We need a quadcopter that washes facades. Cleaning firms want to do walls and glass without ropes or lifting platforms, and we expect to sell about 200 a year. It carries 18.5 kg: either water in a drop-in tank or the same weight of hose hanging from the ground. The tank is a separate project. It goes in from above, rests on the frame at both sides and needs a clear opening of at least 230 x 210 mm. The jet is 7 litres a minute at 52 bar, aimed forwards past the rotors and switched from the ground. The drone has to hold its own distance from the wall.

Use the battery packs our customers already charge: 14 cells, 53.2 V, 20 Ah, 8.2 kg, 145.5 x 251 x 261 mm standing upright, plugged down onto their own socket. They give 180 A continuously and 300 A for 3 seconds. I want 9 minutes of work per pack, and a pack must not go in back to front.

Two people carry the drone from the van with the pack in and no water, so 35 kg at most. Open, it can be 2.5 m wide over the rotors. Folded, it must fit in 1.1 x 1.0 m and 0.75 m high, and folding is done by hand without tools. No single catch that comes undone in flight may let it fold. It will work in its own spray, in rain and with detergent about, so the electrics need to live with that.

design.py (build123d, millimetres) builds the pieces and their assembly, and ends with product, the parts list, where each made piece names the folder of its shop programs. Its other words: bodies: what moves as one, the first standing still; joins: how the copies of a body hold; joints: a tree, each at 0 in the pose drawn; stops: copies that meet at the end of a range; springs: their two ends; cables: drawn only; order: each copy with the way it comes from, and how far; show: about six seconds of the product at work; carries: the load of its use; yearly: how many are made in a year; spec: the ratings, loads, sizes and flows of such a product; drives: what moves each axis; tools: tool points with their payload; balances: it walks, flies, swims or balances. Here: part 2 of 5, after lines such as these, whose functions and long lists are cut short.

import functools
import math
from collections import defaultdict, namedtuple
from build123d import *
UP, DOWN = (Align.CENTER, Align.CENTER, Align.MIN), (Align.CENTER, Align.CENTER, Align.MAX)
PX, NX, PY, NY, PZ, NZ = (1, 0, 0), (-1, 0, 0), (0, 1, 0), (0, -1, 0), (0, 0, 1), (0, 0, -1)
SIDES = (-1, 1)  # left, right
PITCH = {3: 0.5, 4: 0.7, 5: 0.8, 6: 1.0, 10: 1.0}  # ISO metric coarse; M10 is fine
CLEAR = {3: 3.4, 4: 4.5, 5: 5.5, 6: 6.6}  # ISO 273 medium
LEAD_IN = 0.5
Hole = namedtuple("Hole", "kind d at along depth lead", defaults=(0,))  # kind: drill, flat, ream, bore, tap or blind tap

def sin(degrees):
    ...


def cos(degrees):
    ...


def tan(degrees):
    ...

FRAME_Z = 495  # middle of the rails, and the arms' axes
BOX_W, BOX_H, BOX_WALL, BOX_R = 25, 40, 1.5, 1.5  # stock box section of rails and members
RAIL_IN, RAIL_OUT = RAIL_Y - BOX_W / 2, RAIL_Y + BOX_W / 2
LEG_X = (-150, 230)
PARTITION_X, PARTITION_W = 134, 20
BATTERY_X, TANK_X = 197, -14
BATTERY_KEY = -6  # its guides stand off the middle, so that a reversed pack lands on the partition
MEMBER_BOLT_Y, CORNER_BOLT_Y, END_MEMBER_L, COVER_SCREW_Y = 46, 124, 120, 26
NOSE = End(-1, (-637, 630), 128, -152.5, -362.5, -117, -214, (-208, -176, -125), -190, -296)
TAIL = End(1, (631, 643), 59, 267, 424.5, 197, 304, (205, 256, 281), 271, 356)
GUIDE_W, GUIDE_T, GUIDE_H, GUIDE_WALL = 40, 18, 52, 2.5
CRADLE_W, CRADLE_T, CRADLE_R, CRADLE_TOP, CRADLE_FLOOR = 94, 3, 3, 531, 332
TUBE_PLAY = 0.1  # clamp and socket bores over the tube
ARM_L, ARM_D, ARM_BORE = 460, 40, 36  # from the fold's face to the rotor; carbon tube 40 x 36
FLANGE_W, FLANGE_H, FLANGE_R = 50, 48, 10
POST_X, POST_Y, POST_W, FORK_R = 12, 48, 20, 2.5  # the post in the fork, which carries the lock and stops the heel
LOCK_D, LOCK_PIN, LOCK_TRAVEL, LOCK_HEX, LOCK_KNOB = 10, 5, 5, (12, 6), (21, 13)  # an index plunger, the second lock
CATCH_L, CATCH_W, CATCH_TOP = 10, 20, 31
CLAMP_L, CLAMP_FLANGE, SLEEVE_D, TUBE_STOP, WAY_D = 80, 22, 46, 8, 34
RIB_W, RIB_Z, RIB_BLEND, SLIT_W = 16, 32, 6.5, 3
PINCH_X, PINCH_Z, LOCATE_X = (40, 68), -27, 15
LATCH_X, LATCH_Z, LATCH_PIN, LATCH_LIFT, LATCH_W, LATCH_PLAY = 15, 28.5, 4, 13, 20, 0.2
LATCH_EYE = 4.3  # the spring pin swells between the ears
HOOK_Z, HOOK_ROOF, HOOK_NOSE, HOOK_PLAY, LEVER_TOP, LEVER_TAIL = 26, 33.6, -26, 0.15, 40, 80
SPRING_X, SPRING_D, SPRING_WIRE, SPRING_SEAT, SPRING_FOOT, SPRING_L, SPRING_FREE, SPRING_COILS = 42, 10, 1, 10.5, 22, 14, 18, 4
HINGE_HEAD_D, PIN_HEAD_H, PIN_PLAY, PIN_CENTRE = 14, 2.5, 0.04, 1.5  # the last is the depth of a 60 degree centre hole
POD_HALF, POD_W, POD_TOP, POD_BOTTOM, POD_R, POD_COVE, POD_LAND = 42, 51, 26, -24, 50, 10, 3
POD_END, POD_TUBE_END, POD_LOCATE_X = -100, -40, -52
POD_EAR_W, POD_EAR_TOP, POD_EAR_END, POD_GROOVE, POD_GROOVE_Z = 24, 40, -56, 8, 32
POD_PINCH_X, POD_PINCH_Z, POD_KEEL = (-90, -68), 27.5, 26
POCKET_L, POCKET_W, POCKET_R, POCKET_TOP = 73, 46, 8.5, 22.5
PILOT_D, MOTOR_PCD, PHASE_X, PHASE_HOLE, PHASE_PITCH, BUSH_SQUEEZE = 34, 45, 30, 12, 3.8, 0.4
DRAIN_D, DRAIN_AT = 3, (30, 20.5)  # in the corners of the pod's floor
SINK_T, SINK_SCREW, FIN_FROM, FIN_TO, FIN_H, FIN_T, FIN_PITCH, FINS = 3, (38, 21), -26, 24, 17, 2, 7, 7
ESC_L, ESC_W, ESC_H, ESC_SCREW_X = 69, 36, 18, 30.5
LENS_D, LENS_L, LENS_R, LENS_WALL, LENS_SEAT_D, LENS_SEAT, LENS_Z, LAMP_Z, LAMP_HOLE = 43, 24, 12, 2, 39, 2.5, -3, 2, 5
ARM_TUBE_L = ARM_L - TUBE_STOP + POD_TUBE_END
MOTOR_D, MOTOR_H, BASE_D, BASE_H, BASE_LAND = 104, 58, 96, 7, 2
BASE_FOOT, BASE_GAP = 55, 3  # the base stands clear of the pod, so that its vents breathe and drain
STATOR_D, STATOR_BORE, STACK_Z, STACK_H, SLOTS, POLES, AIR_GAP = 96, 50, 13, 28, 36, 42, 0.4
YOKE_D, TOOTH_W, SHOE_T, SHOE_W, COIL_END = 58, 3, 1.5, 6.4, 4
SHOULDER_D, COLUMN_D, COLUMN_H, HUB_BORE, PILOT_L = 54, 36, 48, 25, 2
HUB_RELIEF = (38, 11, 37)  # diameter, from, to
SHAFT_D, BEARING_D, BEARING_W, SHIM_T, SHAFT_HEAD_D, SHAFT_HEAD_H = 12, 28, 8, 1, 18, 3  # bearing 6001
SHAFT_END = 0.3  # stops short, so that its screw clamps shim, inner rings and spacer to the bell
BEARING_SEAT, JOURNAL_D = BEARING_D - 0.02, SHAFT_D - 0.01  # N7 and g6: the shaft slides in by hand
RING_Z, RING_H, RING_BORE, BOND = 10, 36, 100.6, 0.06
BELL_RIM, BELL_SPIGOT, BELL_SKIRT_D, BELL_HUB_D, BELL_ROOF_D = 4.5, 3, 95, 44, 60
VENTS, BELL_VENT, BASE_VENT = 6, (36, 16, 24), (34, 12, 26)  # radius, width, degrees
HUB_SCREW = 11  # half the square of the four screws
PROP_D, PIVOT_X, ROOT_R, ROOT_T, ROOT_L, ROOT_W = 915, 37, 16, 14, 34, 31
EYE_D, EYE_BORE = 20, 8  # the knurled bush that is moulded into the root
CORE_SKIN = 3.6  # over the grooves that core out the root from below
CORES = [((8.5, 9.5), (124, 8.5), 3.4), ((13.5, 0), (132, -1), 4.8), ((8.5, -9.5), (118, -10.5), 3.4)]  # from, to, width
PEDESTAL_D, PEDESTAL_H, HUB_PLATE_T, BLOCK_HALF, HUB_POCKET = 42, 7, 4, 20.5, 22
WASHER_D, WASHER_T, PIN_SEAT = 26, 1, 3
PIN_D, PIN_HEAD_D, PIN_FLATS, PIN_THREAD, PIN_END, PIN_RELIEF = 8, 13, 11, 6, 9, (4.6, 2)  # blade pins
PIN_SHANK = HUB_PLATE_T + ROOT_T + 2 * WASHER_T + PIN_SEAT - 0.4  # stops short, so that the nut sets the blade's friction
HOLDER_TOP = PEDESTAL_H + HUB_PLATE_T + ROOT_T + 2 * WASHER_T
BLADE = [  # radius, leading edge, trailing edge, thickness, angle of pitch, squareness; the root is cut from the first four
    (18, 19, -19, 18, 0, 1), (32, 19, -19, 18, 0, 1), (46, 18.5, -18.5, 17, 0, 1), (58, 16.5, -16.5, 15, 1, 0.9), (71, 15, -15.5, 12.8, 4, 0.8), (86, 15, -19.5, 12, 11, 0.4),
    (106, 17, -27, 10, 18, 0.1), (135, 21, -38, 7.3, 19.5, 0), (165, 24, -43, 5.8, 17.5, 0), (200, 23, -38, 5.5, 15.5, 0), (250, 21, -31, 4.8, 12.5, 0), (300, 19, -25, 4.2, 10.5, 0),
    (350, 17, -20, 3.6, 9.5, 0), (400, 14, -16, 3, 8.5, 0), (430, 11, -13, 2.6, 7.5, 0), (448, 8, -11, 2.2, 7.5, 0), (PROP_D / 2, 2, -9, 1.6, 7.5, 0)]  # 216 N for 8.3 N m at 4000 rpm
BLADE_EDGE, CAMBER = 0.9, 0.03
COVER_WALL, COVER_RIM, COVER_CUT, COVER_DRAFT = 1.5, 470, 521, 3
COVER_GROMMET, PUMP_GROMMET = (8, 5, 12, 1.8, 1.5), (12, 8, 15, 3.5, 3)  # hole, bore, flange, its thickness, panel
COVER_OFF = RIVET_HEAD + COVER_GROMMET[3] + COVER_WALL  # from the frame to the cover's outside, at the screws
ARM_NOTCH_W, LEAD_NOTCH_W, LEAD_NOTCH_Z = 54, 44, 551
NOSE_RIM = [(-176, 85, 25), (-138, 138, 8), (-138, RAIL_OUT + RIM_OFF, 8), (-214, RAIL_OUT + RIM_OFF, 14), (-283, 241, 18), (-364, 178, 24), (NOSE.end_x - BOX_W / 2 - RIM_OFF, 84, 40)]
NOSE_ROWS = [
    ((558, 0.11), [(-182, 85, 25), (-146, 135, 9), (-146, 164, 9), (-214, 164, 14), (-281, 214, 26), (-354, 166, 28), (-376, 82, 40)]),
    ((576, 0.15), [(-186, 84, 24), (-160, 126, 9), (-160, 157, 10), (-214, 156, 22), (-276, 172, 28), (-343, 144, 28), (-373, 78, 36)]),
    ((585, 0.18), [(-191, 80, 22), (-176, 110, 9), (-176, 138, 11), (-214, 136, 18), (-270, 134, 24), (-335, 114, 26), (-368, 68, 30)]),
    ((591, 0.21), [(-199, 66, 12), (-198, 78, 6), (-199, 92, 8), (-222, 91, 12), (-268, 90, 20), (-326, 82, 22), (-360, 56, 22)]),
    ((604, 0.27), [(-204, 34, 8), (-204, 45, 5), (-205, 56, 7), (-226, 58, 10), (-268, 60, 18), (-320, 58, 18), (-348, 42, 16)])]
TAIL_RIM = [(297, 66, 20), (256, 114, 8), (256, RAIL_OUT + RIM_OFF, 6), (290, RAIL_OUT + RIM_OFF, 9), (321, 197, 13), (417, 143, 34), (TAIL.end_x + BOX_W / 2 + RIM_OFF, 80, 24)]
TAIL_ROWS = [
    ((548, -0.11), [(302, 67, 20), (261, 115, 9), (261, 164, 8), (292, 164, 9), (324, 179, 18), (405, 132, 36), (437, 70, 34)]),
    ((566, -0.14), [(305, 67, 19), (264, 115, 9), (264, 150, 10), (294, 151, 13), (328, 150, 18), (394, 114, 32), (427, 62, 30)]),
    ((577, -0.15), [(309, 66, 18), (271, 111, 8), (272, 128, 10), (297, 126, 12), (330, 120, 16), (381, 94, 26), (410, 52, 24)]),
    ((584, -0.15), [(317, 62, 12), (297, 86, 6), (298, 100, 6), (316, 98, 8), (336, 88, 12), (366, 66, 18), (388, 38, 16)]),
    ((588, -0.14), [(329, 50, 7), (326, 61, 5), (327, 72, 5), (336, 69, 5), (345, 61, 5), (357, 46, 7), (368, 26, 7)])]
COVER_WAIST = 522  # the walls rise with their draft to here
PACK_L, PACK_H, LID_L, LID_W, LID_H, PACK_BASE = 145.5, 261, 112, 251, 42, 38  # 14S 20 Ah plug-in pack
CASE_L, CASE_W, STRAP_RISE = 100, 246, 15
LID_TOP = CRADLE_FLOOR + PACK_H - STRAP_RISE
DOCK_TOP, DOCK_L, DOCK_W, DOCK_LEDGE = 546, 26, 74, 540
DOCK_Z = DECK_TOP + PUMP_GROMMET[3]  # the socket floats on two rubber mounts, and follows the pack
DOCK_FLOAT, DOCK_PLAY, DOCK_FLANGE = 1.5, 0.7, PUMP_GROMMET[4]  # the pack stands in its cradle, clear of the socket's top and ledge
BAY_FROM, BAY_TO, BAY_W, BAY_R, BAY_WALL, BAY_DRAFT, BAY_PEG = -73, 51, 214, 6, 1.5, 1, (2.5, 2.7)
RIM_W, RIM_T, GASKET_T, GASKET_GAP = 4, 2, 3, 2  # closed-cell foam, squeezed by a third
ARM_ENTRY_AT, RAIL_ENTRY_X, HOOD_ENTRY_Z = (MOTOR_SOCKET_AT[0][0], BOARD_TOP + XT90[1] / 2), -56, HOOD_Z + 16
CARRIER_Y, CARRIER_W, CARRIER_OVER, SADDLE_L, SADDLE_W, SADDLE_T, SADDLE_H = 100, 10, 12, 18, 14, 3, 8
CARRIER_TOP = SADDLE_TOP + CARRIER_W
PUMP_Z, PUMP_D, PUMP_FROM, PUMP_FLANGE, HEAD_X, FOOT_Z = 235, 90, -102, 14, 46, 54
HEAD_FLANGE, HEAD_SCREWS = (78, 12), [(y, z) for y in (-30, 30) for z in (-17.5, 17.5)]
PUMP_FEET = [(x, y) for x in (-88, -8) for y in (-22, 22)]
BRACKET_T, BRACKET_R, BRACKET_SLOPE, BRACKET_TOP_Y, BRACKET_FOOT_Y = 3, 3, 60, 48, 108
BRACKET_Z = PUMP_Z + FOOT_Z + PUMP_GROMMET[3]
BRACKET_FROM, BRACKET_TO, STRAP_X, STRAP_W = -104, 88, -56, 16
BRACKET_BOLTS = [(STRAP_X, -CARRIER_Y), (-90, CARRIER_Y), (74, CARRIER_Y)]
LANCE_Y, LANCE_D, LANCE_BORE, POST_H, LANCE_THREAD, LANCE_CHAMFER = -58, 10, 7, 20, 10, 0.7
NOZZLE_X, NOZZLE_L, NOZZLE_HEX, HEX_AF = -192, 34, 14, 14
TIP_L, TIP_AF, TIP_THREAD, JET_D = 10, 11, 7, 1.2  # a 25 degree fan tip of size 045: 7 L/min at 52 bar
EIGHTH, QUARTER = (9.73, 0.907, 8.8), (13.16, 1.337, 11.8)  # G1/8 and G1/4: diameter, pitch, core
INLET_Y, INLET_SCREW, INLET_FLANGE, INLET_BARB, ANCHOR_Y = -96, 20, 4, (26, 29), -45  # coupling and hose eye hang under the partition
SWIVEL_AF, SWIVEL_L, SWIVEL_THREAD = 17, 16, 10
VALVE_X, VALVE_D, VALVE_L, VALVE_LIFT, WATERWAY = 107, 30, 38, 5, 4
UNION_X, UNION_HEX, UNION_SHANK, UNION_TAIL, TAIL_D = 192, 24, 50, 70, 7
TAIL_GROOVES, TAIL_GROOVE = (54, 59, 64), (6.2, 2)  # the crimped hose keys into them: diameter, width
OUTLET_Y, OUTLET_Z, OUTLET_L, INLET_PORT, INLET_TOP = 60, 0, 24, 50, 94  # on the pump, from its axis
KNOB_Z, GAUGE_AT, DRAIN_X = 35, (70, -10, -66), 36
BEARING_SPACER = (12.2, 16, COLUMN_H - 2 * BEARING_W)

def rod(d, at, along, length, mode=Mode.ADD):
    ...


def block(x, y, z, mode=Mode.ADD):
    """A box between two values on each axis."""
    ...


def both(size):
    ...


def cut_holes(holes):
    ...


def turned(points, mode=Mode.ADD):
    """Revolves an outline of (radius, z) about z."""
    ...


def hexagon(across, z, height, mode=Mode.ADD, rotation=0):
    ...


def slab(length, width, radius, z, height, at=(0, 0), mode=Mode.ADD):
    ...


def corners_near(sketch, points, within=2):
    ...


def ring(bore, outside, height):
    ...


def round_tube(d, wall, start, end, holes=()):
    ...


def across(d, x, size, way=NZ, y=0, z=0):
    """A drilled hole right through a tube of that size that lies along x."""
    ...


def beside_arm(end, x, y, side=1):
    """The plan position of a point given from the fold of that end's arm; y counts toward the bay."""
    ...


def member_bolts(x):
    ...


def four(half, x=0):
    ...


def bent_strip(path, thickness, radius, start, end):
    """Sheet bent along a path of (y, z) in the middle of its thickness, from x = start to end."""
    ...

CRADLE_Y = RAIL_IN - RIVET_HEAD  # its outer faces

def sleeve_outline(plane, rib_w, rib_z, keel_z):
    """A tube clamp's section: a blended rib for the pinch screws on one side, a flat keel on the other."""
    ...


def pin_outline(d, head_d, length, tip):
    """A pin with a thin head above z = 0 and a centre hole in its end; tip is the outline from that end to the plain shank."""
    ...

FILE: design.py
LATCH_HOLES = [Hole("drill", LATCH_EYE, (LATCH_X, LATCH_W / 2, LATCH_Z), NY, LATCH_W),
               Hole("flat", SPRING_SEAT, (SPRING_X, 0, LATCH_Z - 2), PZ, SPRING_FOOT + SPRING_L - LATCH_Z + 2)]


def make_latch_lever():
    """The ramp lifts it as the arm swings home. Its hook is square: it drops right behind the socket's catch, or not at all."""
    seat, hook, drop = FLANGE_H / 2, -CATCH_L - HOOK_PLAY, LATCH_Z - FLANGE_H / 2
    tail = lambda x: (x, LATCH_Z - drop / cos(LATCH_LIFT) + (x - LATCH_X) * tan(LATCH_LIFT))  # lies on the keel when pressed
    with BuildPart() as lever:
        with BuildSketch(Plane.XZ) as side:
            Polygon((HOOK_NOSE, CATCH_TOP + 3), (hook - 5, HOOK_Z), (hook, HOOK_Z), (hook, HOOK_ROOF), (1.5, HOOK_ROOF), (1.5, seat),
                    (LATCH_X + drop * tan(LATCH_LIFT / 2), seat), tail(LEVER_TAIL), (LEVER_TAIL, LEVER_TOP + 2), (SPRING_X + 8, LEVER_TOP), (0, LEVER_TOP), (HOOK_NOSE, CATCH_TOP + 5.5), align=None)
            fillet(corners_near(side, [(hook, HOOK_ROOF), (1.5, HOOK_ROOF)]), HOOK_ROOF - CATCH_TOP)
            fillet(corners_near(side, [(LATCH_X, seat)]), drop)
            fillet(corners_near(side, [(SPRING_X + 8, LEVER_TOP), (0, LEVER_TOP)]), 40)
            fillet([v for v in side.vertices() if v.X in (HOOK_NOSE, LEVER_TAIL)], 1)
        extrude(amount=LATCH_W / 2, both=True)
        cut_holes(LATCH_HOLES)
    return lever.part


def make_latch_spring():
    with BuildPart() as spring:
        Cylinder(SPRING_D / 2, SPRING_L, align=UP)
        Cylinder(SPRING_D / 2 - SPRING_WIRE, SPRING_L, align=UP, mode=Mode.SUBTRACT)
    return spring.part


LOCK_COLLAR = (7, -7, 6)


def make_lock_body():
    wide, start, length = LOCK_COLLAR
    with BuildPart() as body:
        hexagon(LOCK_HEX[0], 0, LOCK_HEX[1])
        rod(LOCK_D, (0, 0, 0), NZ, CLAMP_FLANGE - POST_X)
        rod(LOCK_PIN + 0.06, (0, 0, LOCK_HEX[1]), NZ, CLAMP_FLANGE, Mode.SUBTRACT)
        rod(wide + 0.06, (0, 0, start), PZ, length + LOCK_TRAVEL, Mode.SUBTRACT)
    return body.part


def make_lock_pin():
    (wide, start, length), r, knob = LOCK_COLLAR, LOCK_PIN / 2, LOCK_KNOB[0] / 2
    tip, low = POST_X - CLAMP_FLANGE - LOCK_TRAVEL, LOCK_HEX[1] + 0.3
    with BuildPart() as pin:
        turned([(0, tip), (r - 0.4, tip), (r, tip + 0.4), (r, low), (0.6 * knob, low), (0.6 * knob, low + 4), (knob, low + 8), (knob, low + LOCK_KNOB[1]), (0, low + LOCK_KNOB[1])])
        fillet(pin.edges().group_by(Axis.Z)[-1], 3)
        rod(wide, (0, 0, start), PZ, length)
    return pin.part


def make_arm_tube():
    return round_tube(ARM_D, (ARM_D - ARM_BORE) / 2, 0, ARM_TUBE_L,
                      [Hole("drill", 4.1, (x - TUBE_STOP, 0, -ARM_D / 2), PZ, ARM_D / 4) for x in (LOCATE_X, ARM_L + POD_LOCATE_X)])


# ================================================================ pods
MOTOR_SCREWS = [(MOTOR_PCD / 2 * cos(a), MOTOR_PCD / 2 * sin(a)) for a in range(45, 360, 90)]
POD_HOLES = [
    Hole("bore", ARM_D + TUBE_PLAY, (POD_END, 0, 0), PX, POD_TUBE_END - POD_END, LEAD_IN), Hole("flat", WAY_D, (POD_END, 0, 0), PX, -POD_END - POCKET_L / 2 + POCKET_R),
    Hole("bore", PILOT_D, (0, 0, POD_TOP), NZ, POD_TOP - POCKET_TOP, LEAD_IN), Hole("drill", PHASE_HOLE, (PHASE_X, 0, POD_TOP), NZ, POD_TOP - POCKET_TOP),
    *[Hole("drill", CLEAR[4], (*p, POD_TOP), NZ, POD_TOP - POCKET_TOP) for p in MOTOR_SCREWS],
    *[Hole("blind tap", 3, (*p, POD_BOTTOM), PZ, 7) for p in four(SINK_SCREW)],
    Hole("tap", 4, (POD_LOCATE_X, 0, -POD_KEEL), PZ, POD_KEEL - ARM_D / 2 + 1),
    Hole("flat", LENS_SEAT_D, (POD_HALF, 0, LENS_Z), NX, LENS_SEAT), Hole("drill", LAMP_HOLE, (POD_HALF, 0, LAMP_Z), NX, POD_HALF - POCKET_L / 2)]
POD_PINCH_HOLES = [hole for x in POD_PINCH_X for hole in (Hole("drill", CLEAR[4], (x, POD_EAR_W / 2, POD_PINCH_Z), NY, (POD_EAR_W - SLIT_W) / 2),
                                                          Hole("tap", 4, (x, -SLIT_W / 2, POD_PINCH_Z), NY, (POD_EAR_W - SLIT_W) / 2 + 1))]
POD_SLIT_TO = POD_EAR_END + 6


def make_motor_pod():
    cove = POD_TOP - POD_LAND - POD_COVE
    with BuildPart() as pod:
        with BuildSketch(Plane.YZ):  # flares out under the motor
            with Locations((0, POD_TOP)):
                Rectangle(POD_W + 2 * POD_COVE, POD_TOP - cove, align=(Align.CENTER, Align.MAX))
                Rectangle(POD_W, POD_TOP - POD_BOTTOM, align=(Align.CENTER, Align.MAX))
            with Locations(*[(s * (POD_W / 2 + POD_COVE), cove) for s in SIDES]):
                Circle(POD_COVE, mode=Mode.SUBTRACT)
        extrude(amount=POD_HALF, both=True)
        Cylinder(POD_R, 4 * POD_TOP, mode=Mode.INTERSECT)
        extrude(sleeve_outline(Plane.YZ.offset(POD_END), POD_EAR_W, POD_EAR_TOP, -POD_KEEL), -POD_HALF - POD_END, dir=PX)
        block((POD_EAR_END, 0), both(POD_W), (POD_TOP, POD_EAR_TOP), Mode.SUBTRACT)
        block((POD_END, POD_EAR_END), both(POD_GROOVE), (POD_GROOVE_Z, POD_EAR_TOP), Mode.SUBTRACT)
        with BuildSketch(Plane.XY.offset(ARM_D / 4)):
            SlotCenterPoint((POD_END, 0), (POD_SLIT_TO, 0), SLIT_W)
        extrude(amount=POD_EAR_TOP, mode=Mode.SUBTRACT)
        slab(POCKET_L, POCKET_W, POCKET_R, POD_BOTTOM, POCKET_TOP - POD_BOTTOM, mode=Mode.SUBTRACT)
        cut_holes(POD_HOLES + POD_PINCH_HOLES)
    return pod.part


ESC_SCREWS = [(s * ESC_SCREW_X, 0) for s in SIDES]
SINK_HOLES = [Hole("drill", CLEAR[3], (*p, -SINK_T), PZ, SINK_T) for p in four(SINK_SCREW) + ESC_SCREWS] + [Hole("drill", DRAIN_D, (*p, -SINK_T), PZ, SINK_T) for p in four(DRAIN_AT)]


def make_heat_sink():
    """Shuts the pod from below and carries the speed controller."""
    with BuildPart() as sink:
        with BuildSketch():
            RectangleRounded(2 * POD_HALF, POD_W, 2)
        extrude(amount=-SINK_T)
        with BuildSketch(Plane.XY.offset(-SINK_T)):
            with Locations(((FIN_FROM + FIN_TO) / 2, 0)), GridLocations(0, FIN_PITCH, 1, FINS):
                Rectangle(FIN_TO - FIN_FROM, FIN_T)
        extrude(amount=-FIN_H)
        cut_holes(SINK_HOLES)
    return sink.part


def make_lamp_lens():
    outer, inner, spigot = LENS_D / 2, LENS_D / 2 - LENS_WALL - 1.8, (LENS_SEAT_D - 0.2) / 2
    with BuildPart() as lens:
        with BuildSketch(Plane.XZ) as wall:
            Polygon((0, LENS_L), (0, LENS_L - LENS_WALL), (inner - 0.6, LENS_L - LENS_WALL), (inner, 0.3 - LENS_SEAT), (spigot, 0.3 - LENS_SEAT), (spigot, 0), (outer, 0), (outer - 1.2, LENS_L), align=None)
            fillet(corners_near(wall, [(outer - 1.2, LENS_L)]), LENS_R)
            fillet(corners_near(wall, [(inner - 0.6, LENS_L - LENS_WALL)], 0.1), LENS_R - LENS_WALL)
        revolve(axis=Axis.Z)
    return lens.part


# ================================================================ motors
def vents(size, z, height):
    radius, width, angle = size
    with BuildSketch(Plane.XY.offset(z), mode=Mode.PRIVATE) as windows:
        for k in range(VENTS):
            SlotArc(Edge.make_circle(radius, start_angle=k * 360 / VENTS - angle / 2, end_angle=k * 360 / VENTS + angle / 2), width)
    extrude(windows.sketch, height, dir=PZ, mode=Mode.SUBTRACT)


STACK_TOP = STACK_Z + STACK_H
HUB_OUTSIDE = [(PILOT_D / 2 - 0.03 - LEAD_IN, -PILOT_L), (PILOT_D / 2 - 0.03, LEAD_IN - PILOT_L), (PILOT_D / 2 - 0.03, 0), (BASE_FOOT / 2, 0), (BASE_FOOT / 2, BASE_GAP),
               (BASE_D / 2 - BASE_GAP, BASE_GAP), (BASE_D / 2, BASE_H - BASE_LAND), (BASE_D / 2, BASE_H),
               (SHOULDER_D / 2, BASE_H), (SHOULDER_D / 2, STACK_Z), ((STATOR_BORE - BOND) / 2, STACK_Z), ((STATOR_BORE - BOND) / 2, STACK_TOP - LEAD_IN),
               ((STATOR_BORE - BOND) / 2 - LEAD_IN, STACK_TOP), (COLUMN_D / 2, STACK_TOP), (COLUMN_D / 2, COLUMN_H - LEAD_IN), (COLUMN_D / 2 - LEAD_IN, COLUMN_H)]
HUB_INSIDE = [(BEARING_D / 2 + LEAD_IN, COLUMN_H), (BEARING_SEAT / 2, COLUMN_H - LEAD_IN), (BEARING_SEAT / 2, COLUMN_H - BEARING_W), (HUB_BORE / 2, COLUMN_H - BEARING_W),
              (HUB_BORE / 2, BEARING_W), (BEARING_SEAT / 2, BEARING_W), (BEARING_SEAT / 2, LEAD_IN - PILOT_L), (BEARING_D / 2 + LEAD_IN, -PILOT_L)]
HUB_HOLES = [Hole("blind tap", 4, (*p, 0), PZ, 10) for p in MOTOR_SCREWS]


def make_stator_hub():
    with BuildPart() as hub:
        turned(HUB_OUTSIDE + HUB_INSIDE)
        rod(HUB_RELIEF[0], (0, 0, HUB_RELIEF[1]), PZ, HUB_RELIEF[2] - HUB_RELIEF[1], Mode.SUBTRACT)
        vents(BASE_VENT, 0, BASE_H)
        cut_holes(HUB_HOLES)
    return hub.part


RING_TOP, BELL_UNDER = RING_Z + RING_H, COLUMN_H + SHIM_T
BELL_OUTSIDE = [((RING_BORE - BOND) / 2 - LEAD_IN, RING_TOP - BELL_SPIGOT), ((RING_BORE - BOND) / 2, RING_TOP - BELL_SPIGOT + LEAD_IN), ((RING_BORE - BOND) / 2, RING_TOP),
                (MOTOR_D / 2, RING_TOP), (MOTOR_D / 2, RING_TOP + BELL_RIM), (BELL_HUB_D / 2, MOTOR_H)]
BELL_INSIDE = [(SHAFT_D / 2 + LEAD_IN, MOTOR_H), (SHAFT_D / 2, MOTOR_H - LEAD_IN), (SHAFT_D / 2, BELL_UNDER), (BELL_ROOF_D / 2, BELL_UNDER),
               (BELL_SKIRT_D / 2, RING_TOP + 1), (BELL_SKIRT_D / 2, RING_TOP - BELL_SPIGOT)]
HUB_SCREWS = four((HUB_SCREW, HUB_SCREW))
BELL_HOLES = [Hole("tap", 4, (*p, MOTOR_H), NZ, MOTOR_H - BELL_UNDER) for p in HUB_SCREWS]


def make_rotor_bell():
    with BuildPart() as bell:
        turned(BELL_OUTSIDE + BELL_INSIDE)
        vents(BELL_VENT, RING_TOP, MOTOR_H)
        cut_holes(BELL_HOLES)
    return bell.part


SHAFT_PRESS, SHAFT_THREAD = 0.04, 10
SHAFT_OUTSIDE = [(SHAFT_D / 2 - LEAD_IN, SHAFT_END), (JOURNAL_D / 2, SHAFT_END + LEAD_IN), (JOURNAL_D / 2, COLUMN_H), ((SHAFT_D + SHAFT_PRESS) / 2, BELL_UNDER),
                 ((SHAFT_D + SHAFT_PRESS) / 2, MOTOR_H), (SHAFT_HEAD_D / 2 - 0.02, MOTOR_H), (SHAFT_HEAD_D / 2 - 0.02, MOTOR_H + SHAFT_HEAD_H - LEAD_IN),
                 (SHAFT_HEAD_D / 2 - 0.02 - LEAD_IN, MOTOR_H + SHAFT_HEAD_H)]


def make_rotor_shaft():
    with BuildPart() as shaft:
        turned([(0, SHAFT_END), *SHAFT_OUTSIDE, (0, MOTOR_H + SHAFT_HEAD_H)])
        cut_holes([Hole("blind tap", 5, (0, 0, SHAFT_END), PZ, SHAFT_THREAD)])
    return shaft.part


def make_bearing_spacer():  # as long as the hub between its shoulders
    return ring(*BEARING_SPACER)


def make_stator_stack():
    with BuildPart() as stack:
        with BuildSketch(Plane.XY.offset(STACK_Z)):
            Circle(STATOR_D / 2)
            Circle(STATOR_D / 2 - SHOE_T, mode=Mode.SUBTRACT)
            with Locations(Rot(0, 0, 180 / SLOTS)), PolarLocations(STATOR_D / 2, SLOTS):
                Rectangle(4 * SHOE_T, math.pi * STATOR_D / SLOTS - SHOE_W, mode=Mode.SUBTRACT)
            with PolarLocations((STATOR_D + YOKE_D) / 4 - 1, SLOTS):
                Rectangle((STATOR_D - YOKE_D) / 2, TOOTH_W)
            Circle(YOKE_D / 2)
            Circle(STATOR_BORE / 2, mode=Mode.SUBTRACT)
        extrude(amount=STACK_H)
    return stack.part


def make_stator_coils():
    inner, outer, spread = YOKE_D / 2 + 0.5, STATOR_D / 2 - SHOE_T - 1.5, tan(180 / SLOTS - 0.4)
    with BuildPart(mode=Mode.PRIVATE) as coil:
        with BuildSketch(Plane.XY.offset(STACK_Z - COIL_END)):
            Polygon((inner, -inner * spread), (outer, -outer * spread), (outer, outer * spread), (inner, inner * spread), align=None)
        extrude(amount=STACK_H + 2 * COIL_END)
        block((0, STATOR_D), both(TOOTH_W), (STACK_Z, STACK_TOP), Mode.SUBTRACT)
    with BuildPart() as coils:
        with PolarLocations(0, SLOTS):
            add(coil.part)
        turned([(inner + 1, STACK_Z - COIL_END), (inner + 5, STACK_Z - COIL_END), (inner + 5, STACK_Z - 2), (inner + 1, STACK_Z - 2)])  # the wires from coil to coil
    return coils.part


def make_magnet_ring():
    with BuildPart() as ring:
        rod(MOTOR_D, (0, 0, RING_Z), PZ, RING_H)
        rod(RING_BORE, (0, 0, RING_Z), PZ, RING_H, Mode.SUBTRACT)
        with BuildSketch(Plane.XY.offset(STACK_Z)):
            with PolarLocations(STATOR_D / 2 + AIR_GAP, POLES):
                Rectangle(2.2, 6, align=(Align.MIN, Align.CENTER))
        extrude(amount=STACK_H)
    return ring.part


# ================================================================ propellers
def hub_outline():
    with BuildSketch(mode=Mode.PRIVATE) as outline:
        Circle(PEDESTAL_D / 2)
        with Locations((-PIVOT_X, 0), (PIVOT_X, 0)):
            Circle(ROOT_R)
        lean = math.degrees(math.asin((PEDESTAL_D / 2 - ROOT_R) / PIVOT_X))
        near, far = (PEDESTAL_D / 2 * sin(lean), PEDESTAL_D / 2 * cos(lean)), (PIVOT_X + ROOT_R * sin(lean), ROOT_R * cos(lean))
        Polygon(*[(a * p[0], b * p[1]) for a, b, p in ((1, 1, far), (1, 1, near), (-1, 1, near), (-1, 1, far), (-1, -1, far), (-1, -1, near), (1, -1, near), (1, -1, far))], align=None)
    return outline.sketch


PIVOTS = [(s * PIVOT_X, 0) for s in SIDES]
HOLDER_HOLES = [
    Hole("ream", SHAFT_HEAD_D, (0, 0, 0), PZ, HOLDER_TOP, LEAD_IN), Hole("flat", HUB_POCKET, (0, 0, HOLDER_TOP), NZ, HOLDER_TOP - SHAFT_HEAD_H - 1),
    *[Hole("drill", CLEAR[4], (*p, HOLDER_TOP), NZ, HOLDER_TOP) for p in HUB_SCREWS],
    *[Hole("drill", CLEAR[PIN_THREAD], (*p, PEDESTAL_H + HUB_PLATE_T), NZ, HUB_PLATE_T) for p in PIVOTS],
    *[Hole("flat", PIN_D, (*p, PEDESTAL_H + HUB_PLATE_T), NZ, PIN_SEAT) for p in PIVOTS]]


def make_blade_holder():
    with BuildPart() as holder:
        extrude(Plane.XY.offset(PEDESTAL_H) * hub_outline(), HOLDER_TOP - PEDESTAL_H)
        for s in SIDES:  # the block's corners stop the folded blades
            block((s * BLOCK_HALF, s * 2 * PIVOT_X), both(PEDESTAL_D), (PEDESTAL_H + HUB_PLATE_T, HOLDER_TOP), Mode.SUBTRACT)
        Cylinder(PEDESTAL_D / 2, PEDESTAL_H, align=UP)
        cut_holes(HOLDER_HOLES)
    return holder.part


HUB_PLATE_HOLES = [Hole("ream", PIN_D, (*p, HUB_PLATE_T), NZ, HUB_PLATE_T) for p in PIVOTS]
HUB_PLATE_EYE = 16


def make_hub_plate():
    with BuildPart() as plate:
        extrude(hub_outline(), HUB_PLATE_T)
        cut_holes([*HUB_PLATE_HOLES, Hole("drill", HUB_PLATE_EYE, (0, 0, 0), PZ, HUB_PLATE_T), *[Hole("drill", CLEAR[4], (*p, 0), PZ, HUB_PLATE_T) for p in HUB_SCREWS]])
    return plate.part


PIN_L, PIN_R = PIN_SHANK + PIN_END, (PIN_D - PIN_PLAY) / 2
BLADE_PIN = pin_outline(PIN_D, PIN_HEAD_D, PIN_L, [
    (PIN_THREAD / 2 - 0.7, -PIN_L), (PIN_THREAD / 2, 0.7 - PIN_L), (PIN_THREAD / 2, -PIN_SHANK - PIN_RELIEF[1]), (PIN_RELIEF[0] / 2, -PIN_SHANK - PIN_RELIEF[1]),
    (PIN_RELIEF[0] / 2, -PIN_SHANK), (PIN_R - 0.3, -PIN_SHANK), (PIN_R, 0.3 - PIN_SHANK)])


def make_blade_pin():
    with BuildPart() as pin:
        turned(BLADE_PIN)
        for s in SIDES:  # flats for a spanner
            block(both(PIN_HEAD_D), (s * PIN_FLATS / 2, s * PIN_HEAD_D), (0, PIN_HEAD_H), Mode.SUBTRACT)
    return pin.part


def make_blade_washer():
    return ring(PIN_D + 0.3, WASHER_D, WASHER_T)


def on_blade(row, chord, up, hand):
    """A point of a blade's section, from its place along the chord (+ leads) and above it."""
    return row[0] - PIVOT_X, hand * (chord * cos(row[4]) - up * sin(row[4])), chord * sin(row[4]) + up * cos(row[4])


def aerofoil(row, hand):
    """A cambered four-digit section with a blunt trailing edge; toward the root it fills out to a rounded oblong."""
    _, lead, trail, thick, pitch, square = row
    points = []
    for k in range(-10, 11):
        t = (1 - cos(18 * k)) / 2
        foil = 5 * (0.2969 * math.sqrt(t) - 0.126 * t - 0.3516 * t ** 2 + 0.2843 * t ** 3 - 0.1036 * t ** 4)
        half = thick * (foil + square * (math.sqrt(abs(sin(18 * k))) / 2 - foil)) + BLADE_EDGE / 2 * t
        camber = 4 * CAMBER * min(pitch / 6, 1) * (lead - trail) * t * (1 - t)
        points.append(on_blade(row, lead + (trail - lead) * t, camber + math.copysign(half, k), hand))
    return Wire([Edge.make_spline([Vector(p) for p in points], parameters=list(range(21))), Edge.make_line(points[-1], points[0])])


def make_blade_bush():
    with BuildPart() as bush:
        Cylinder(EYE_D / 2, ROOT_T)
        Cylinder(EYE_BORE / 2, ROOT_T, mode=Mode.SUBTRACT)
    return bush.part


def root_cores(hand):
    with BuildPart(mode=Mode.PRIVATE) as cores:
        with BuildSketch(Plane.XY.offset(ROOT_T / 2)):
            for (x0, y0), (x1, y1), width in CORES:
                SlotCenterPoint(((x0 + x1) / 2, hand * (y0 + y1) / 2), (x1, hand * y1), width)
        extrude(amount=-2 * ROOT_T, taper=-1)
    return cores.part


@functools.cache
def blade(hand):
    """hand 1 turns anticlockwise seen from above."""
    with BuildPart() as moulding:
        with BuildSketch() as root:
            Circle(ROOT_R)
            Rectangle(ROOT_L, ROOT_W, align=(Align.MIN, Align.CENTER))
        for way in SIDES:
            extrude(root.sketch, way * ROOT_T / 2, taper=1)
        block((ROOT_L - 1, PROP_D), both(8 * ROOT_R), both(4 * ROOT_T))
        add(Solid.make_loft([aerofoil(row, hand) for row in BLADE]), mode=Mode.INTERSECT)
        add(root_cores(hand) & Pos(0, 0, -CORE_SKIN) * moulding.part, mode=Mode.SUBTRACT)
        Cylinder(EYE_D / 2, ROOT_T, mode=Mode.SUBTRACT)
    return moulding.part


def make_blade_ccw():
    return blade(1)


def make_blade_cw():
    return blade(-1)


# ================================================================ covers
def set_in(ring_points, amounts):
    """A plan outline with each side moved inward."""
    flat = [Vector(p.X, p.Y) for p in ring_points]
    normals = [(b - a).normalized().cross(Vector(PZ)) for a, b in zip(flat, flat[1:] + flat[:1])]
    return [p - (m + n) * amounts / (1 + m.dot(n)) for p, m, n in zip(ring_points, normals[-1:] + normals[:-1], normals)]


def cover_net(end):
    """The control net from rim to crown: rows of corner points, each anticlockwise from above, and their roundings."""
    rim, rows = (NOSE_RIM, NOSE_ROWS) if end is NOSE else (TAIL_RIM, TAIL_ROWS)
    whole = lambda half: [*half, *[(x, -y, r) for x, y, r in half[::-1]]][::-end.way]
    foot = [Vector(x, y, COVER_RIM) for x, y, _ in whole(rim)]
    keys = [[(p.X, p.Y, z, r) for p, (_, _, r) in zip(set_in(foot, (z - COVER_RIM) * tan(COVER_DRAFT)), whole(rim))] for z in (COVER_RIM, (COVER_RIM + COVER_WAIST) / 2, COVER_WAIST)]
    keys += [[(x, y, z + slope * (x - half[0][0]), r) for x, y, r in whole(half)] for (z, slope), half in rows]
    blend = lambda a, b, t: [tuple(u + (v - u) * t for u, v in zip(p, q)) for p, q in zip(a, b)]
    keys = [keys[0], *[blend(a, b, t) for a, b in zip(keys, keys[1:]) for t in (1 / 3, 2 / 3, 1)]]
    return [[Vector(p[:3]) for p in row] for row in keys], [[p[3] for p in row] for row in keys]


@functools.cache
def cover_body(end, wall=0, past=0):
    """The cover as one solid; with wall, the room inside it, which runs past the rim."""
    net, roundings = cover_net(end)
    crown = (net[-1][4] - net[-1][0]).cross(net[-1][9] - net[-1][0]).normalized()
    rings = []
    for k, (row, rounding) in enumerate(zip(net, roundings)):
        corners = []
        for i, p in enumerate(row):
            before, after = (p - row[i - 1]).normalized(), (row[(i + 1) % len(row)] - p).normalized()
            rise = net[min(k + 1, len(net) - 1)][i] - net[max(k - 1, 0)][i]
            m, n = before.cross(rise).normalized(), after.cross(rise).normalized()
            inward = (m + n) / (1 + m.dot(n))
            if k in (0, len(net) - 1):  # slides along the wall into the plane of the rim or the crown
                face, depth = (Vector(NZ), -past) if k == 0 else (crown, wall)
                corners.append(p - inward * wall - rise * ((depth - wall * inward.dot(face)) / rise.dot(face)))
            else:
                corners.append(p - inward * wall)
        cuts = []
        for i, p in enumerate(corners):
            ways = [corners[i - 1] - p, corners[(i + 1) % len(row)] - p]
            turn = ways[1].normalized().cross(ways[0].normalized()).Z
            cuts.append([p + w.normalized() * min(rounding[i] - wall * turn, 0.47 * w.length) for w in ways])
        rings.append([span for i, p in enumerate(corners) for span in ([cuts[i][0], p, cuts[i][1]], [cuts[i][1], cuts[(i + 1) % len(row)][0]])])
    panels = [Face.make_bezier_surface(strip) for strip in zip(*rings)]
    ends = [Face(Wire([Edge.make_bezier(*span) for span in ring_spans])) for ring_spans in (rings[0], rings[-1])]
    return Solid(Shell(panels + ends)).fix()


def cover_screws(end):
    """Where each rivet nut's head seats, and the way out."""
    return [*[(Vector(end.cover_screw_x, s * RAIL_OUT, FRAME_Z), Vector(0, s, 0)) for s in SIDES],
            *[(Vector(end.end_x + end.way * BOX_W / 2, s * COVER_SCREW_Y, FRAME_Z), Vector(end.way, 0, 0)) for s in SIDES]]


def cover_holes(end):
    return [Hole("drill", COVER_GROMMET[0], tuple(at + out * (COVER_OFF + 1)), tuple(-out), COVER_WALL + 2) for at, out in cover_screws(end)]


COVER_SKIRT_X = {NOSE: -170, TAIL: 262}  # the side walls end here, clear of the leg sockets
COVER_BAY_X = {NOSE: -200, TAIL: 310}


def cover_notches(end):
    """What is routed out of the rim: outlines in plan, each with the height that it reaches."""
    bay, skirt, deep, wide = end.bay_x - end.way * 2 * BOX_W, COVER_SKIRT_X[end], COVER_BAY_X[end], RAIL_OUT + 1
    half = [(bay, 2 * wide), (skirt, 2 * wide), (skirt, wide), (skirt + end.way * 4, wide), (skirt + end.way * 4, RAIL_IN), (deep, RAIL_IN - 50)]
    notches = [([*half, *[(x, -y) for x, y in half[::-1]]], COVER_CUT)]
    notches += [([beside_arm(end, x, y * ARM_NOTCH_W / 2, side) for x, y in ((-115, -1), (-45, -1), (-45, 1), (-115, 1))], COVER_CUT) for side in SIDES]
    if end is TAIL:  # the battery leads
        notches.append(([(x, s * LEAD_NOTCH_W / 2) for x, s in ((skirt, -1), (deep + 6, -1), (deep + 6, 1), (skirt, 1))], LEAD_NOTCH_Z))
    return notches


def cover(end):
    with BuildPart() as shell:
        add(cover_body(end))
        add(cover_body(end, COVER_WALL, 2), mode=Mode.SUBTRACT)
        for outline, height in cover_notches(end):
            with BuildSketch(Plane.XY.offset(height)):
                Polygon(*outline, align=None)
            extrude(amount=height - COVER_RIM + 1, dir=NZ, mode=Mode.SUBTRACT)
        cut_holes(cover_holes(end))
    return shell.part


def make_nose_cover():
    return cover(NOSE)


def make_tail_cover():
    return cover(TAIL)


# ================================================================ washing kit
CARRIER_HOLES = [*[across(CLEAR[5], x, CARRIER_W) for x in LEG_X], *[across(CLEAR[4], x, CARRIER_W) for x, _ in BRACKET_BOLTS]]


def make_pump_carrier():
    with BuildPart() as carrier:
        block((LEG_X[0] - CARRIER_OVER, LEG_X[1] + CARRIER_OVER), both(CARRIER_W), both(CARRIER_W))
        cut_holes(CARRIER_HOLES)
    return carrier.part

BRACKET_KNEE = BRACKET_TOP_Y + (BRACKET_Z - CARRIER_TOP) / tan(BRACKET_SLOPE)
BRACKET_PATH = [(s * y, z + BRACKET_T / 2) for s in SIDES for y, z in ((BRACKET_FOOT_Y, CARRIER_TOP), (BRACKET_KNEE, CARRIER_TOP), (BRACKET_TOP_Y, BRACKET_Z))[::-s]]
BRACKET_EDGE, BRACKET_CLEAR, BRACKET_LEG = 40, 20, 28  # the top's near edge, the room for the pump's inlet, the far legs' width
BRACKET_PLAN = [(STRAP_X - STRAP_W / 2, -BRACKET_FOOT_Y), (STRAP_X + STRAP_W / 2, -BRACKET_FOOT_Y), (STRAP_X + STRAP_W / 2, -BRACKET_EDGE), (6, -BRACKET_EDGE),
                (HEAD_X - BRACKET_CLEAR, BRACKET_CLEAR), (BRACKET_TO, BRACKET_CLEAR), (BRACKET_TO, BRACKET_FOOT_Y), (BRACKET_TO - BRACKET_LEG, BRACKET_FOOT_Y),
                (BRACKET_TO - BRACKET_LEG, BRACKET_EDGE), (BRACKET_FROM + BRACKET_LEG, BRACKET_EDGE), (BRACKET_FROM + BRACKET_LEG, BRACKET_FOOT_Y),
                (BRACKET_FROM, BRACKET_FOOT_Y), (BRACKET_FROM, -BRACKET_EDGE), (STRAP_X - STRAP_W / 2, -BRACKET_EDGE)]
BRACKET_CORNER = 5


def make_pump_bracket():
    with BuildPart() as bracket:
        add(bent_strip(BRACKET_PATH, BRACKET_T, BRACKET_R, BRACKET_FROM, BRACKET_TO))
        with BuildSketch(Plane.XY.offset(CARRIER_TOP - 1)) as plan:
            Polygon(*BRACKET_PLAN, align=None)
            fillet(plan.vertices(), BRACKET_CORNER)
            with Locations(*PUMP_FEET):
                Circle(PUMP_GROMMET[0] / 2, mode=Mode.SUBTRACT)
            with Locations(*BRACKET_BOLTS):
                Circle(CLEAR[4] / 2, mode=Mode.SUBTRACT)
        extrude(amount=BRACKET_Z, mode=Mode.INTERSECT)
    return bracket.part


FRONT_LANCE = (NOZZLE_X - LANCE_THREAD, VALVE_X - VALVE_L / 2 + LANCE_THREAD)
REAR_LANCE = (VALVE_X + VALVE_L / 2 - LANCE_THREAD, UNION_X + LANCE_THREAD)


def lance_tube(start, end):
    with BuildPart() as tube:
        rod(LANCE_D, (start, 0, 0), PX, end - start)
        chamfer(tube.edges().filter_by(GeomType.CIRCLE), LANCE_CHAMFER)
        rod(LANCE_BORE, (start, 0, 0), PX, end - start, Mode.SUBTRACT)
    return tube.part


def make_front_lance():
    return lance_tube(*FRONT_LANCE)


def make_rear_lance():
    return lance_tube(*REAR_LANCE)


PORT_CORE, PORT_DEEP = LANCE_D - PITCH[LANCE_D], LANCE_THREAD + 4  # M10 x 1 ports
NOZZLE_OUTSIDE = [(HEX_AF / 2 + 1.2, NOZZLE_HEX - 0.7), (HEX_AF / 2, NOZZLE_HEX), (6, NOZZLE_HEX), (6, 20), (HEX_AF / 2 - 0.2, 21), (HEX_AF / 2 - 0.2, NOZZLE_L - 0.5), (HEX_AF / 2 - 0.7, NOZZLE_L)]
UNION_OUTSIDE = [(HEX_AF / 2 + 1.2, UNION_HEX - 0.7), (HEX_AF / 2, UNION_HEX), (LANCE_D / 2, UNION_HEX), (LANCE_D / 2, UNION_SHANK), (TAIL_D / 2, UNION_SHANK),
                 (TAIL_D / 2, UNION_TAIL - 2), (TAIL_D / 2 - 0.5, UNION_TAIL)]
NOZZLE_BORES, UNION_BORES = [(5, NOZZLE_L - TIP_THREAD)], [(6, UNION_SHANK - 3), (WATERWAY, UNION_TAIL)]  # diameter, depth


def hex_fitting(outside, waterway):
    """Turned from hexagon bar along z, with an M10 x 1 port at z = 0."""
    length = outside[-1][1]
    with BuildPart() as fitting:
        hexagon(HEX_AF, 0, length)
        turned([(0, 0), (HEX_AF / 2, 0), (HEX_AF / 2 + 1.2, 0.7), *outside, (0, length)], Mode.INTERSECT)
        rod(LANCE_D, (0, 0, 0), PZ, LANCE_THREAD + 1, Mode.SUBTRACT)
        for d, deep in [(PORT_CORE, PORT_DEEP), *waterway]:
            turned([(0, 0), (d / 2, 0), (d / 2, deep), (0, deep + d / 2 * tan(20))], Mode.SUBTRACT)
    return fitting.part


TIP_TAPPED, TIP_DRILLED = TIP_THREAD + 1.5, TIP_THREAD + 3.5


def make_nozzle():
    r, floor = EIGHTH[2] / 2, NOZZLE_L - TIP_DRILLED
    with BuildPart() as nozzle:
        add(hex_fitting(NOZZLE_OUTSIDE, NOZZLE_BORES))
        turned([(0, NOZZLE_L), (0, floor - r * tan(20)), (r, floor), (r, NOZZLE_L)], Mode.SUBTRACT)
        rod(EIGHTH[0], (0, 0, NOZZLE_L), NZ, TIP_TAPPED, Mode.SUBTRACT)
    return nozzle.part


def make_fan_tip():
    with BuildPart() as tip:
        hexagon(TIP_AF, 0, TIP_L / 2)
        turned([(0, -TIP_THREAD), (EIGHTH[0] / 2, -TIP_THREAD), (EIGHTH[0] / 2, TIP_L - 1), (EIGHTH[0] / 2 - 1, TIP_L), (0, TIP_L)])
        turned([(0, -TIP_THREAD), (WATERWAY / 2, -TIP_THREAD), (WATERWAY / 2, TIP_L - 5), (JET_D / 2, TIP_L - 3), (JET_D / 2, TIP_L), (0, TIP_L)], Mode.SUBTRACT)
        with BuildSketch(Plane.YZ):  # the vee that spreads the jet
            Polygon((0, TIP_L - 2.5), (1, TIP_L), (-1, TIP_L), align=None)
        extrude(amount=TIP_AF, both=True, mode=Mode.SUBTRACT)
    return tip.part


def make_lance_union():
    with BuildPart() as union:
        add(hex_fitting(UNION_OUTSIDE, UNION_BORES))
        with Locations(*[(0, 0, z) for z in TAIL_GROOVES]):
            add(ring(TAIL_GROOVE[0], LANCE_D, TAIL_GROOVE[1]), mode=Mode.SUBTRACT)
    return union.part


FERRULE_D, PLUNGER_D = 13, 7


def make_hose_ferrule():
    return ring(TAIL_D, FERRULE_D, UNION_TAIL - UNION_SHANK)


def make_hose_swivel():
    with BuildPart() as swivel:
        hexagon(SWIVEL_AF, 0, SWIVEL_L)
        rod(TAIL_D, (0, 0, SWIVEL_L), PZ, UNION_TAIL - UNION_SHANK)
        rod(QUARTER[0], (0, 0, 0), PZ, SWIVEL_THREAD, Mode.SUBTRACT)
        rod(WATERWAY, (0, 0, 0), PZ, UNION_TAIL, Mode.SUBTRACT)
    return swivel.part


def make_valve_body():
    with BuildPart() as valve:
        rod(VALVE_D, (-VALVE_L / 2, 0, 0), PX, VALVE_L)
        chamfer(valve.edges().filter_by(GeomType.CIRCLE), 2.5)
        for s in SIDES:
            rod(LANCE_D, (s * VALVE_L / 2, 0, 0), (-s, 0, 0), LANCE_THREAD + 1, Mode.SUBTRACT)
        rod(WATERWAY, (-VALVE_L / 2, 0, 0), PX, VALVE_L, Mode.SUBTRACT)
        rod(PLUNGER_D + 0.06, (0, 0, -3), PZ, 9 + VALVE_LIFT, Mode.SUBTRACT)
    return valve.part


def make_valve_plunger():
    with BuildPart() as plunger:
        rod(PLUNGER_D, (0, 0, -3), PZ, 9)
    return plunger.part


def make_pump_motor():
    r = PUMP_D / 2
    with BuildPart() as case:
        with BuildSketch():
            Polygon((PUMP_FROM, 0), (PUMP_FLANGE, 0), (PUMP_FLANGE, HEAD_FLANGE[0] / 2), (0, r), (-14, r), (-14, r - 2), (PUMP_FROM + 22, r - 2), (PUMP_FROM + 22, r),
                    (PUMP_FROM + 5, r), (PUMP_FROM, r - 5), align=None)
        revolve(axis=Axis.X)
        with BuildSketch(Plane.YZ.offset(PUMP_FROM + 26)):  # cooling grooves
            with PolarLocations(r - 2, 24):
                Circle(2.2)
        extrude(amount=-PUMP_FROM - 44, mode=Mode.SUBTRACT)
        for x, y in PUMP_FEET:
            rod(PUMP_GROMMET[2], (x, y, 28), PZ, FOOT_Z - 28)
            rod(4, (x, y, FOOT_Z), NZ, 12, Mode.SUBTRACT)
        for p in HEAD_SCREWS:
            rod(4, (PUMP_FLANGE, *p), NX, 12, Mode.SUBTRACT)
        for d, start, end in ((12.1, PUMP_FROM + 14, 0), (51, -82, -16), (50, -8, PUMP_FLANGE)):  # room for the rotor
            rod(d, (start, 0, 0), PX, end - start, Mode.SUBTRACT)
    return case.part


def make_pump_rotor():
    with BuildPart() as rotor:
        rod(12, (PUMP_FROM + 14.1, 0, 0), PX, -PUMP_FROM - 14)
        rod(50, (-81.9, 0, 0), PX, 65.8)
        rod(42, (1, 0, 0), (cos(10), 0, sin(10)), 7)  # the wobble plate
        rod(20, (-7.9, 0, 0), PX, 11)
    return rotor.part


def make_pump_head():
    with BuildPart() as head:
        rod(HEAD_FLANGE[0], (PUMP_FLANGE, 0, 0), PX, HEAD_FLANGE[1])
        rod(62, (PUMP_FLANGE, 0, 0), PX, HEAD_X - PUMP_FLANGE + 14)
        fillet(head.edges().group_by(Axis.X)[-1], 8)
        rod(34, (HEAD_X, 0, -58), PZ, INLET_PORT + 58)
        for a in (30, 150, 270):  # the valve plugs of the three plungers
            rod(15, (HEAD_X + 2, 19 * cos(a), 19 * sin(a)), PX, 24)
        rod(24, (HEAD_X, 0, KNOB_Z), NY, 52)  # relief valve
        rod(20, (HEAD_X, 0, OUTLET_Z), PY, OUTLET_Y + 8)
        rod(QUARTER[0], (HEAD_X, OUTLET_Y, OUTLET_Z), PX, OUTLET_L)
        rod(11, (DRAIN_X, 0, -50), NZ, 42)  # drain cock
        rod(18, (DRAIN_X, 0, -56), NZ, 14)
        block((HEAD_X + 2, GAUGE_AT[0] + 10), (GAUGE_AT[1], GAUGE_AT[1] + 20), (GAUGE_AT[2] - 9, -48))
        rod(8, (HEAD_X, -52, KNOB_Z), NY, 12)  # the relief valve's spindle
        cut_holes([Hole("drill", CLEAR[4], (PUMP_FLANGE, *p), PX, HEAD_FLANGE[1]) for p in HEAD_SCREWS])
        rod(EIGHTH[0], GAUGE_AT, PY, 11, Mode.SUBTRACT)
        rod(QUARTER[0], (HEAD_X, 0, INLET_PORT), NZ, 11, Mode.SUBTRACT)
        rod(8, (HEAD_X, 0, INLET_PORT), NZ, 100, Mode.SUBTRACT)  # waterways
        rod(6, (HEAD_X, 0, OUTLET_Z), PY, OUTLET_Y + 3, Mode.SUBTRACT)
        rod(WATERWAY, (HEAD_X, OUTLET_Y, OUTLET_Z), PX, OUTLET_L, Mode.SUBTRACT)
    return head.part


def make_relief_knob():
    with BuildPart() as knob:
        rod(28, (HEAD_X, -52, KNOB_Z), NY, 26)
        fillet(knob.edges().group_by(Axis.Y)[0], 3)
        with BuildSketch(Plane.XZ.offset(56)):
            with Locations((HEAD_X, KNOB_Z)), PolarLocations(15, 10):
                Circle(2.2)
        extrude(amount=24, mode=Mode.SUBTRACT)
        rod(8, (HEAD_X, -52, KNOB_Z), NY, 14, Mode.SUBTRACT)
    return knob.part


def make_inlet_connector():
    with BuildPart() as connector:
        turned([(4, -10), (6.58, -10), (6.58, 0), (11, 0), (11, 12), (13, 14), (13, 34), (9, INLET_TOP - INLET_PORT), (4, INLET_TOP - INLET_PORT)])
    return connector.part


def make_gauge():
    with BuildPart() as gauge:
        turned([(0, -8), (4.865, -8), (4.865, 0), (7, 0), (7, 8), (17, 8), (19.5, 10), (19.5, 34), (17, 34), (17, 30), (0, 30)])
    return gauge.part


def make_gauge_dial():
    with BuildPart() as dial:
        with BuildSketch(Plane.XY.offset(30)):
            Circle(16.9)
            with PolarLocations(14, 11, -45, 270, endpoint=True):
                Rectangle(3, 0.6, mode=Mode.SUBTRACT)
            with Locations(Rot(0, 0, 225)):
                Rectangle(11, 1, align=(Align.MIN, Align.CENTER), mode=Mode.SUBTRACT)
        extrude(amount=0.5)
    return dial.part


def make_inlet_coupling():
    """Hangs by its flange, mouth down, for the ground hose or the tank's own; strainer and flow meter lie between mouth and barb."""
    reach, drop = INLET_BARB
    with BuildPart() as coupling:
        slab(PARTITION_W, 2 * INLET_SCREW + 14, 6, -INLET_FLANGE, INLET_FLANGE)
        turned([(0, 0), (0, -66), (7, -66), (8, -65), (8, -60), (6.8, -59), (6.8, -56), (8, -55), (8, -46), (10, -44), (10, 0)])
        rod(12, (0, 0, -drop), NX, reach)
        rod(9, (0, 0, -66), PZ, 72 - drop, Mode.SUBTRACT)
        rod(8, (0, 0, -drop), NX, reach, Mode.SUBTRACT)
        cut_holes([Hole("drill", CLEAR[4], (0, s * INLET_SCREW, 0), NZ, INLET_FLANGE) for s in SIDES])
    return coupling.part


ANCHOR_L = 13


def make_hose_anchor():  # the ground hose hangs here by its sling, not on the coupling
    with BuildPart() as eye:
        rod(5, (0, 0, 0), NZ, ANCHOR_L)
        turned([(0, 0), (6, 0), (6, 2), (3, 5), (0, 5)])
        with Locations((0, 0, 12)):
            Torus(8.5, 2.5, rotation=(0, 90, 0))
    return eye.part


# ================================================================ battery and electronics
LID_Z, PACK_NOSE, TONGUE_T = LID_TOP - LID_H, PACK_L - LID_L / 2, 2.5
DOCK_X = TAIL.bay_x - BATTERY_X
DOCK_BLADES = [(DOCK_X, s * y) for s in SIDES for y in (2.5, 8, 13, 18, 23, 28)]  # two for the pack's CAN, then five for each pole
DOCK_BLADE, DOCK_BACK, DOCK_LIP, DOCK_BARB = (12, 1.5, 14), PACK_NOSE - TONGUE_T - 0.2, 3, 2.2
DOCK_PINS, DOCK_PIN = [(DOCK_X, s * 33.5) for s in SIDES], (5, 17)  # they draw the socket into line before a blade enters
PACK_LEAD, LID_SCREW, LID_SLOT, STRAP_ENDS, STRAP_END = 4, (40, 108), (26, 5), (-96, 60), (30, 26, 5)


def pack_body(low, high, lead=0):
    with BuildPart(mode=Mode.PRIVATE) as body:
        slab(CASE_L, CASE_W, 5, low, high - low)
        if lead:
            chamfer(body.edges().group_by(Axis.Z)[0], lead)
        for s in SIDES:
            block([BATTERY_KEY + x for x in both(GUIDE_W + 1)], (s * (CRADLE_Y - CRADLE_T - GUIDE_T - 0.5), s * CASE_W), (low, high), Mode.SUBTRACT)
    return body.part


def make_battery_base():
    return pack_body(CRADLE_FLOOR, CRADLE_FLOOR + PACK_BASE, PACK_LEAD)


def make_battery_case():
    with BuildPart() as case:
        add(pack_body(CRADLE_FLOOR + PACK_BASE, LID_Z))
        for s in SIDES:
            with BuildSketch(Plane.YZ.offset(s * CASE_L / 2)):
                with Locations((0, LID_Z - 98)), GridLocations(24, 0, 9, 1):
                    SlotOverall(112, 15, rotation=90)
                with Locations((0, LID_Z - 22)), GridLocations(52, 0, 4, 1):  # vents
                    RectangleRounded(36, 16, 2)
            extrude(amount=1.5, both=True, mode=Mode.SUBTRACT)
    return case.part


def make_battery_lid():
    front, barb = PACK_NOSE - TONGUE_T, DOCK_LEDGE - DOCK_PLAY
    with BuildPart() as lid:
        slab(LID_L, LID_W, 10, LID_Z, LID_H)
        chamfer(lid.edges().group_by(Axis.Z)[-1], 7)
        with BuildSketch(Plane.XY.offset(DOCK_TOP + DOCK_FLOAT)):  # holds the connector
            Polygon((LID_L / 2 - 8, -68), (front - 1, -44), (front - 1, 44), (LID_L / 2 - 8, 68), align=None)
        extrude(amount=LID_TOP - DOCK_TOP - DOCK_FLOAT - 7)
        block((front - 2, PACK_NOSE), (-14, 14), (LID_TOP - 12, LID_TOP - 7))  # the latch: a tongue with a barb
        with BuildSketch(Plane.XZ):
            Polygon((front, LID_TOP - 12), (front, barb), (front - DOCK_BARB, barb), (front, barb - 3.8), (PACK_NOSE, barb - 3.8), (PACK_NOSE, LID_TOP - 12), align=None)
        extrude(amount=14, both=True)
        with Locations(*[(*p, DOCK_TOP) for p in DOCK_BLADES]):
            Box(DOCK_BLADE[0] + 0.4, DOCK_BLADE[1], DOCK_BLADE[2] + 1, align=UP, mode=Mode.SUBTRACT)
        cut_holes([Hole("drill", DOCK_PIN[0] + 0.1, (*p, DOCK_TOP + DOCK_FLOAT), PZ, DOCK_PIN[1] + 1, LEAD_IN) for p in DOCK_PINS])
        rod(13, (33, 36, LID_TOP), NZ, 1, Mode.SUBTRACT)  # button and charge lamps
        for y in range(-36, 24, 12):
            rod(5, (33, y, LID_TOP), NZ, 1, Mode.SUBTRACT)
        for p in four(LID_SCREW):  # sunk screw heads
            rod(8, (*p, LID_TOP), NZ, 3, Mode.SUBTRACT)
            rod(5.5, (*p, LID_TOP - 3), PZ, 2)
        with BuildSketch(Plane.XZ.offset(LID_W / 2), Plane.XZ.offset(-LID_W / 2)):  # a slot in each end
            with Locations((0, LID_TOP - 16)):
                SlotOverall(*LID_SLOT)
        extrude(amount=3, both=True, mode=Mode.SUBTRACT)
    return lid.part


def make_battery_strap():
    with BuildPart() as strap:
        with BuildSketch(Plane.YZ):
            with BuildLine():
                ThreePointArc((-108, LID_TOP), (-18, LID_TOP + STRAP_RISE), (72, LID_TOP))
                ThreePointArc((-84, LID_TOP), (-18, LID_TOP + STRAP_RISE - 5), (48, LID_TOP))
                Line((-108, LID_TOP), (-84, LID_TOP))
                Line((48, LID_TOP), (72, LID_TOP))
            make_face()
        extrude(amount=13, both=True)
        for y in STRAP_ENDS:
            slab(*STRAP_END[:2], 3, LID_TOP, STRAP_END[2], (0, y))
    return strap.part


def make_battery_grip():
    with BuildPart() as grip:
        with BuildSketch(Plane.XZ.offset(-90)) as loop:
            Polygon((-31, LID_TOP), (24, LID_TOP), (14, LID_TOP + 62), (-21, LID_TOP + 62), align=None)
            fillet(loop.vertices().group_by(Axis.Y)[-1], 11)
            with Locations((-3.5, LID_TOP + 20)):
                SlotOverall(30, 9, rotation=90, mode=Mode.SUBTRACT)
        extrude(amount=11, both=True)
    return grip.part


def make_battery_socket():
    with BuildPart() as dock:
        slab(BOX_W - 1, 2 * MEMBER_BOLT_Y + 18, 5, DOCK_Z, DOCK_FLANGE, (DOCK_X, 0))
        block((DOCK_BACK - DOCK_L, DOCK_BACK - DOCK_LIP), both(DOCK_W), (DOCK_Z, DOCK_TOP))
        block((DOCK_BACK - DOCK_L, DOCK_BACK), both(DOCK_W), (DOCK_LEDGE, DOCK_TOP))
        cut_holes([Hole("drill", PUMP_GROMMET[0], (*p, DOCK_Z), PZ, DOCK_FLANGE) for p in member_bolts(DOCK_X)])
        with Locations(*[(*p, DOCK_TOP) for p in DOCK_BLADES]):
            Box(*DOCK_BLADE, align=UP)
        chamfer(dock.edges().group_by(Axis.Z)[-1], LEAD_IN)
        for p in DOCK_PINS:
            rod(DOCK_PIN[0], (*p, DOCK_TOP), PZ, DOCK_BLADE[2])
            with Locations((*p, DOCK_TOP + DOCK_BLADE[2])):
                Cone(DOCK_PIN[0] / 2, 1, DOCK_PIN[1] - DOCK_BLADE[2], align=UP)
    return dock.part


BAY_H = BOX_H - GASKET_GAP
WALL_ENTRIES = [*[("arm", side, *ARM_ENTRY_AT) for side in SIDES], *[("rail", side, RAIL_ENTRY_X, FRAME_Z) for side in SIDES]]
BAY_LEAN = BAY_H * tan(BAY_DRAFT)


def drafted(length, width, radius, inset, z, height, at=0, draft=0, mode=Mode.ADD):
    with BuildSketch(Plane.XY.offset(z), mode=Mode.PRIVATE) as outline:
        with Locations((at, 0)):
            RectangleRounded(length - 2 * inset, width - 2 * inset, radius - inset)
    return extrude(outline.sketch, height, taper=draft, mode=mode)


def bay_slab(inset, z, height, draft=0, mode=Mode.ADD):
    return drafted(BAY_TO - BAY_FROM, BAY_W, BAY_R, inset, z, height, (BAY_FROM + BAY_TO) / 2, draft, mode)
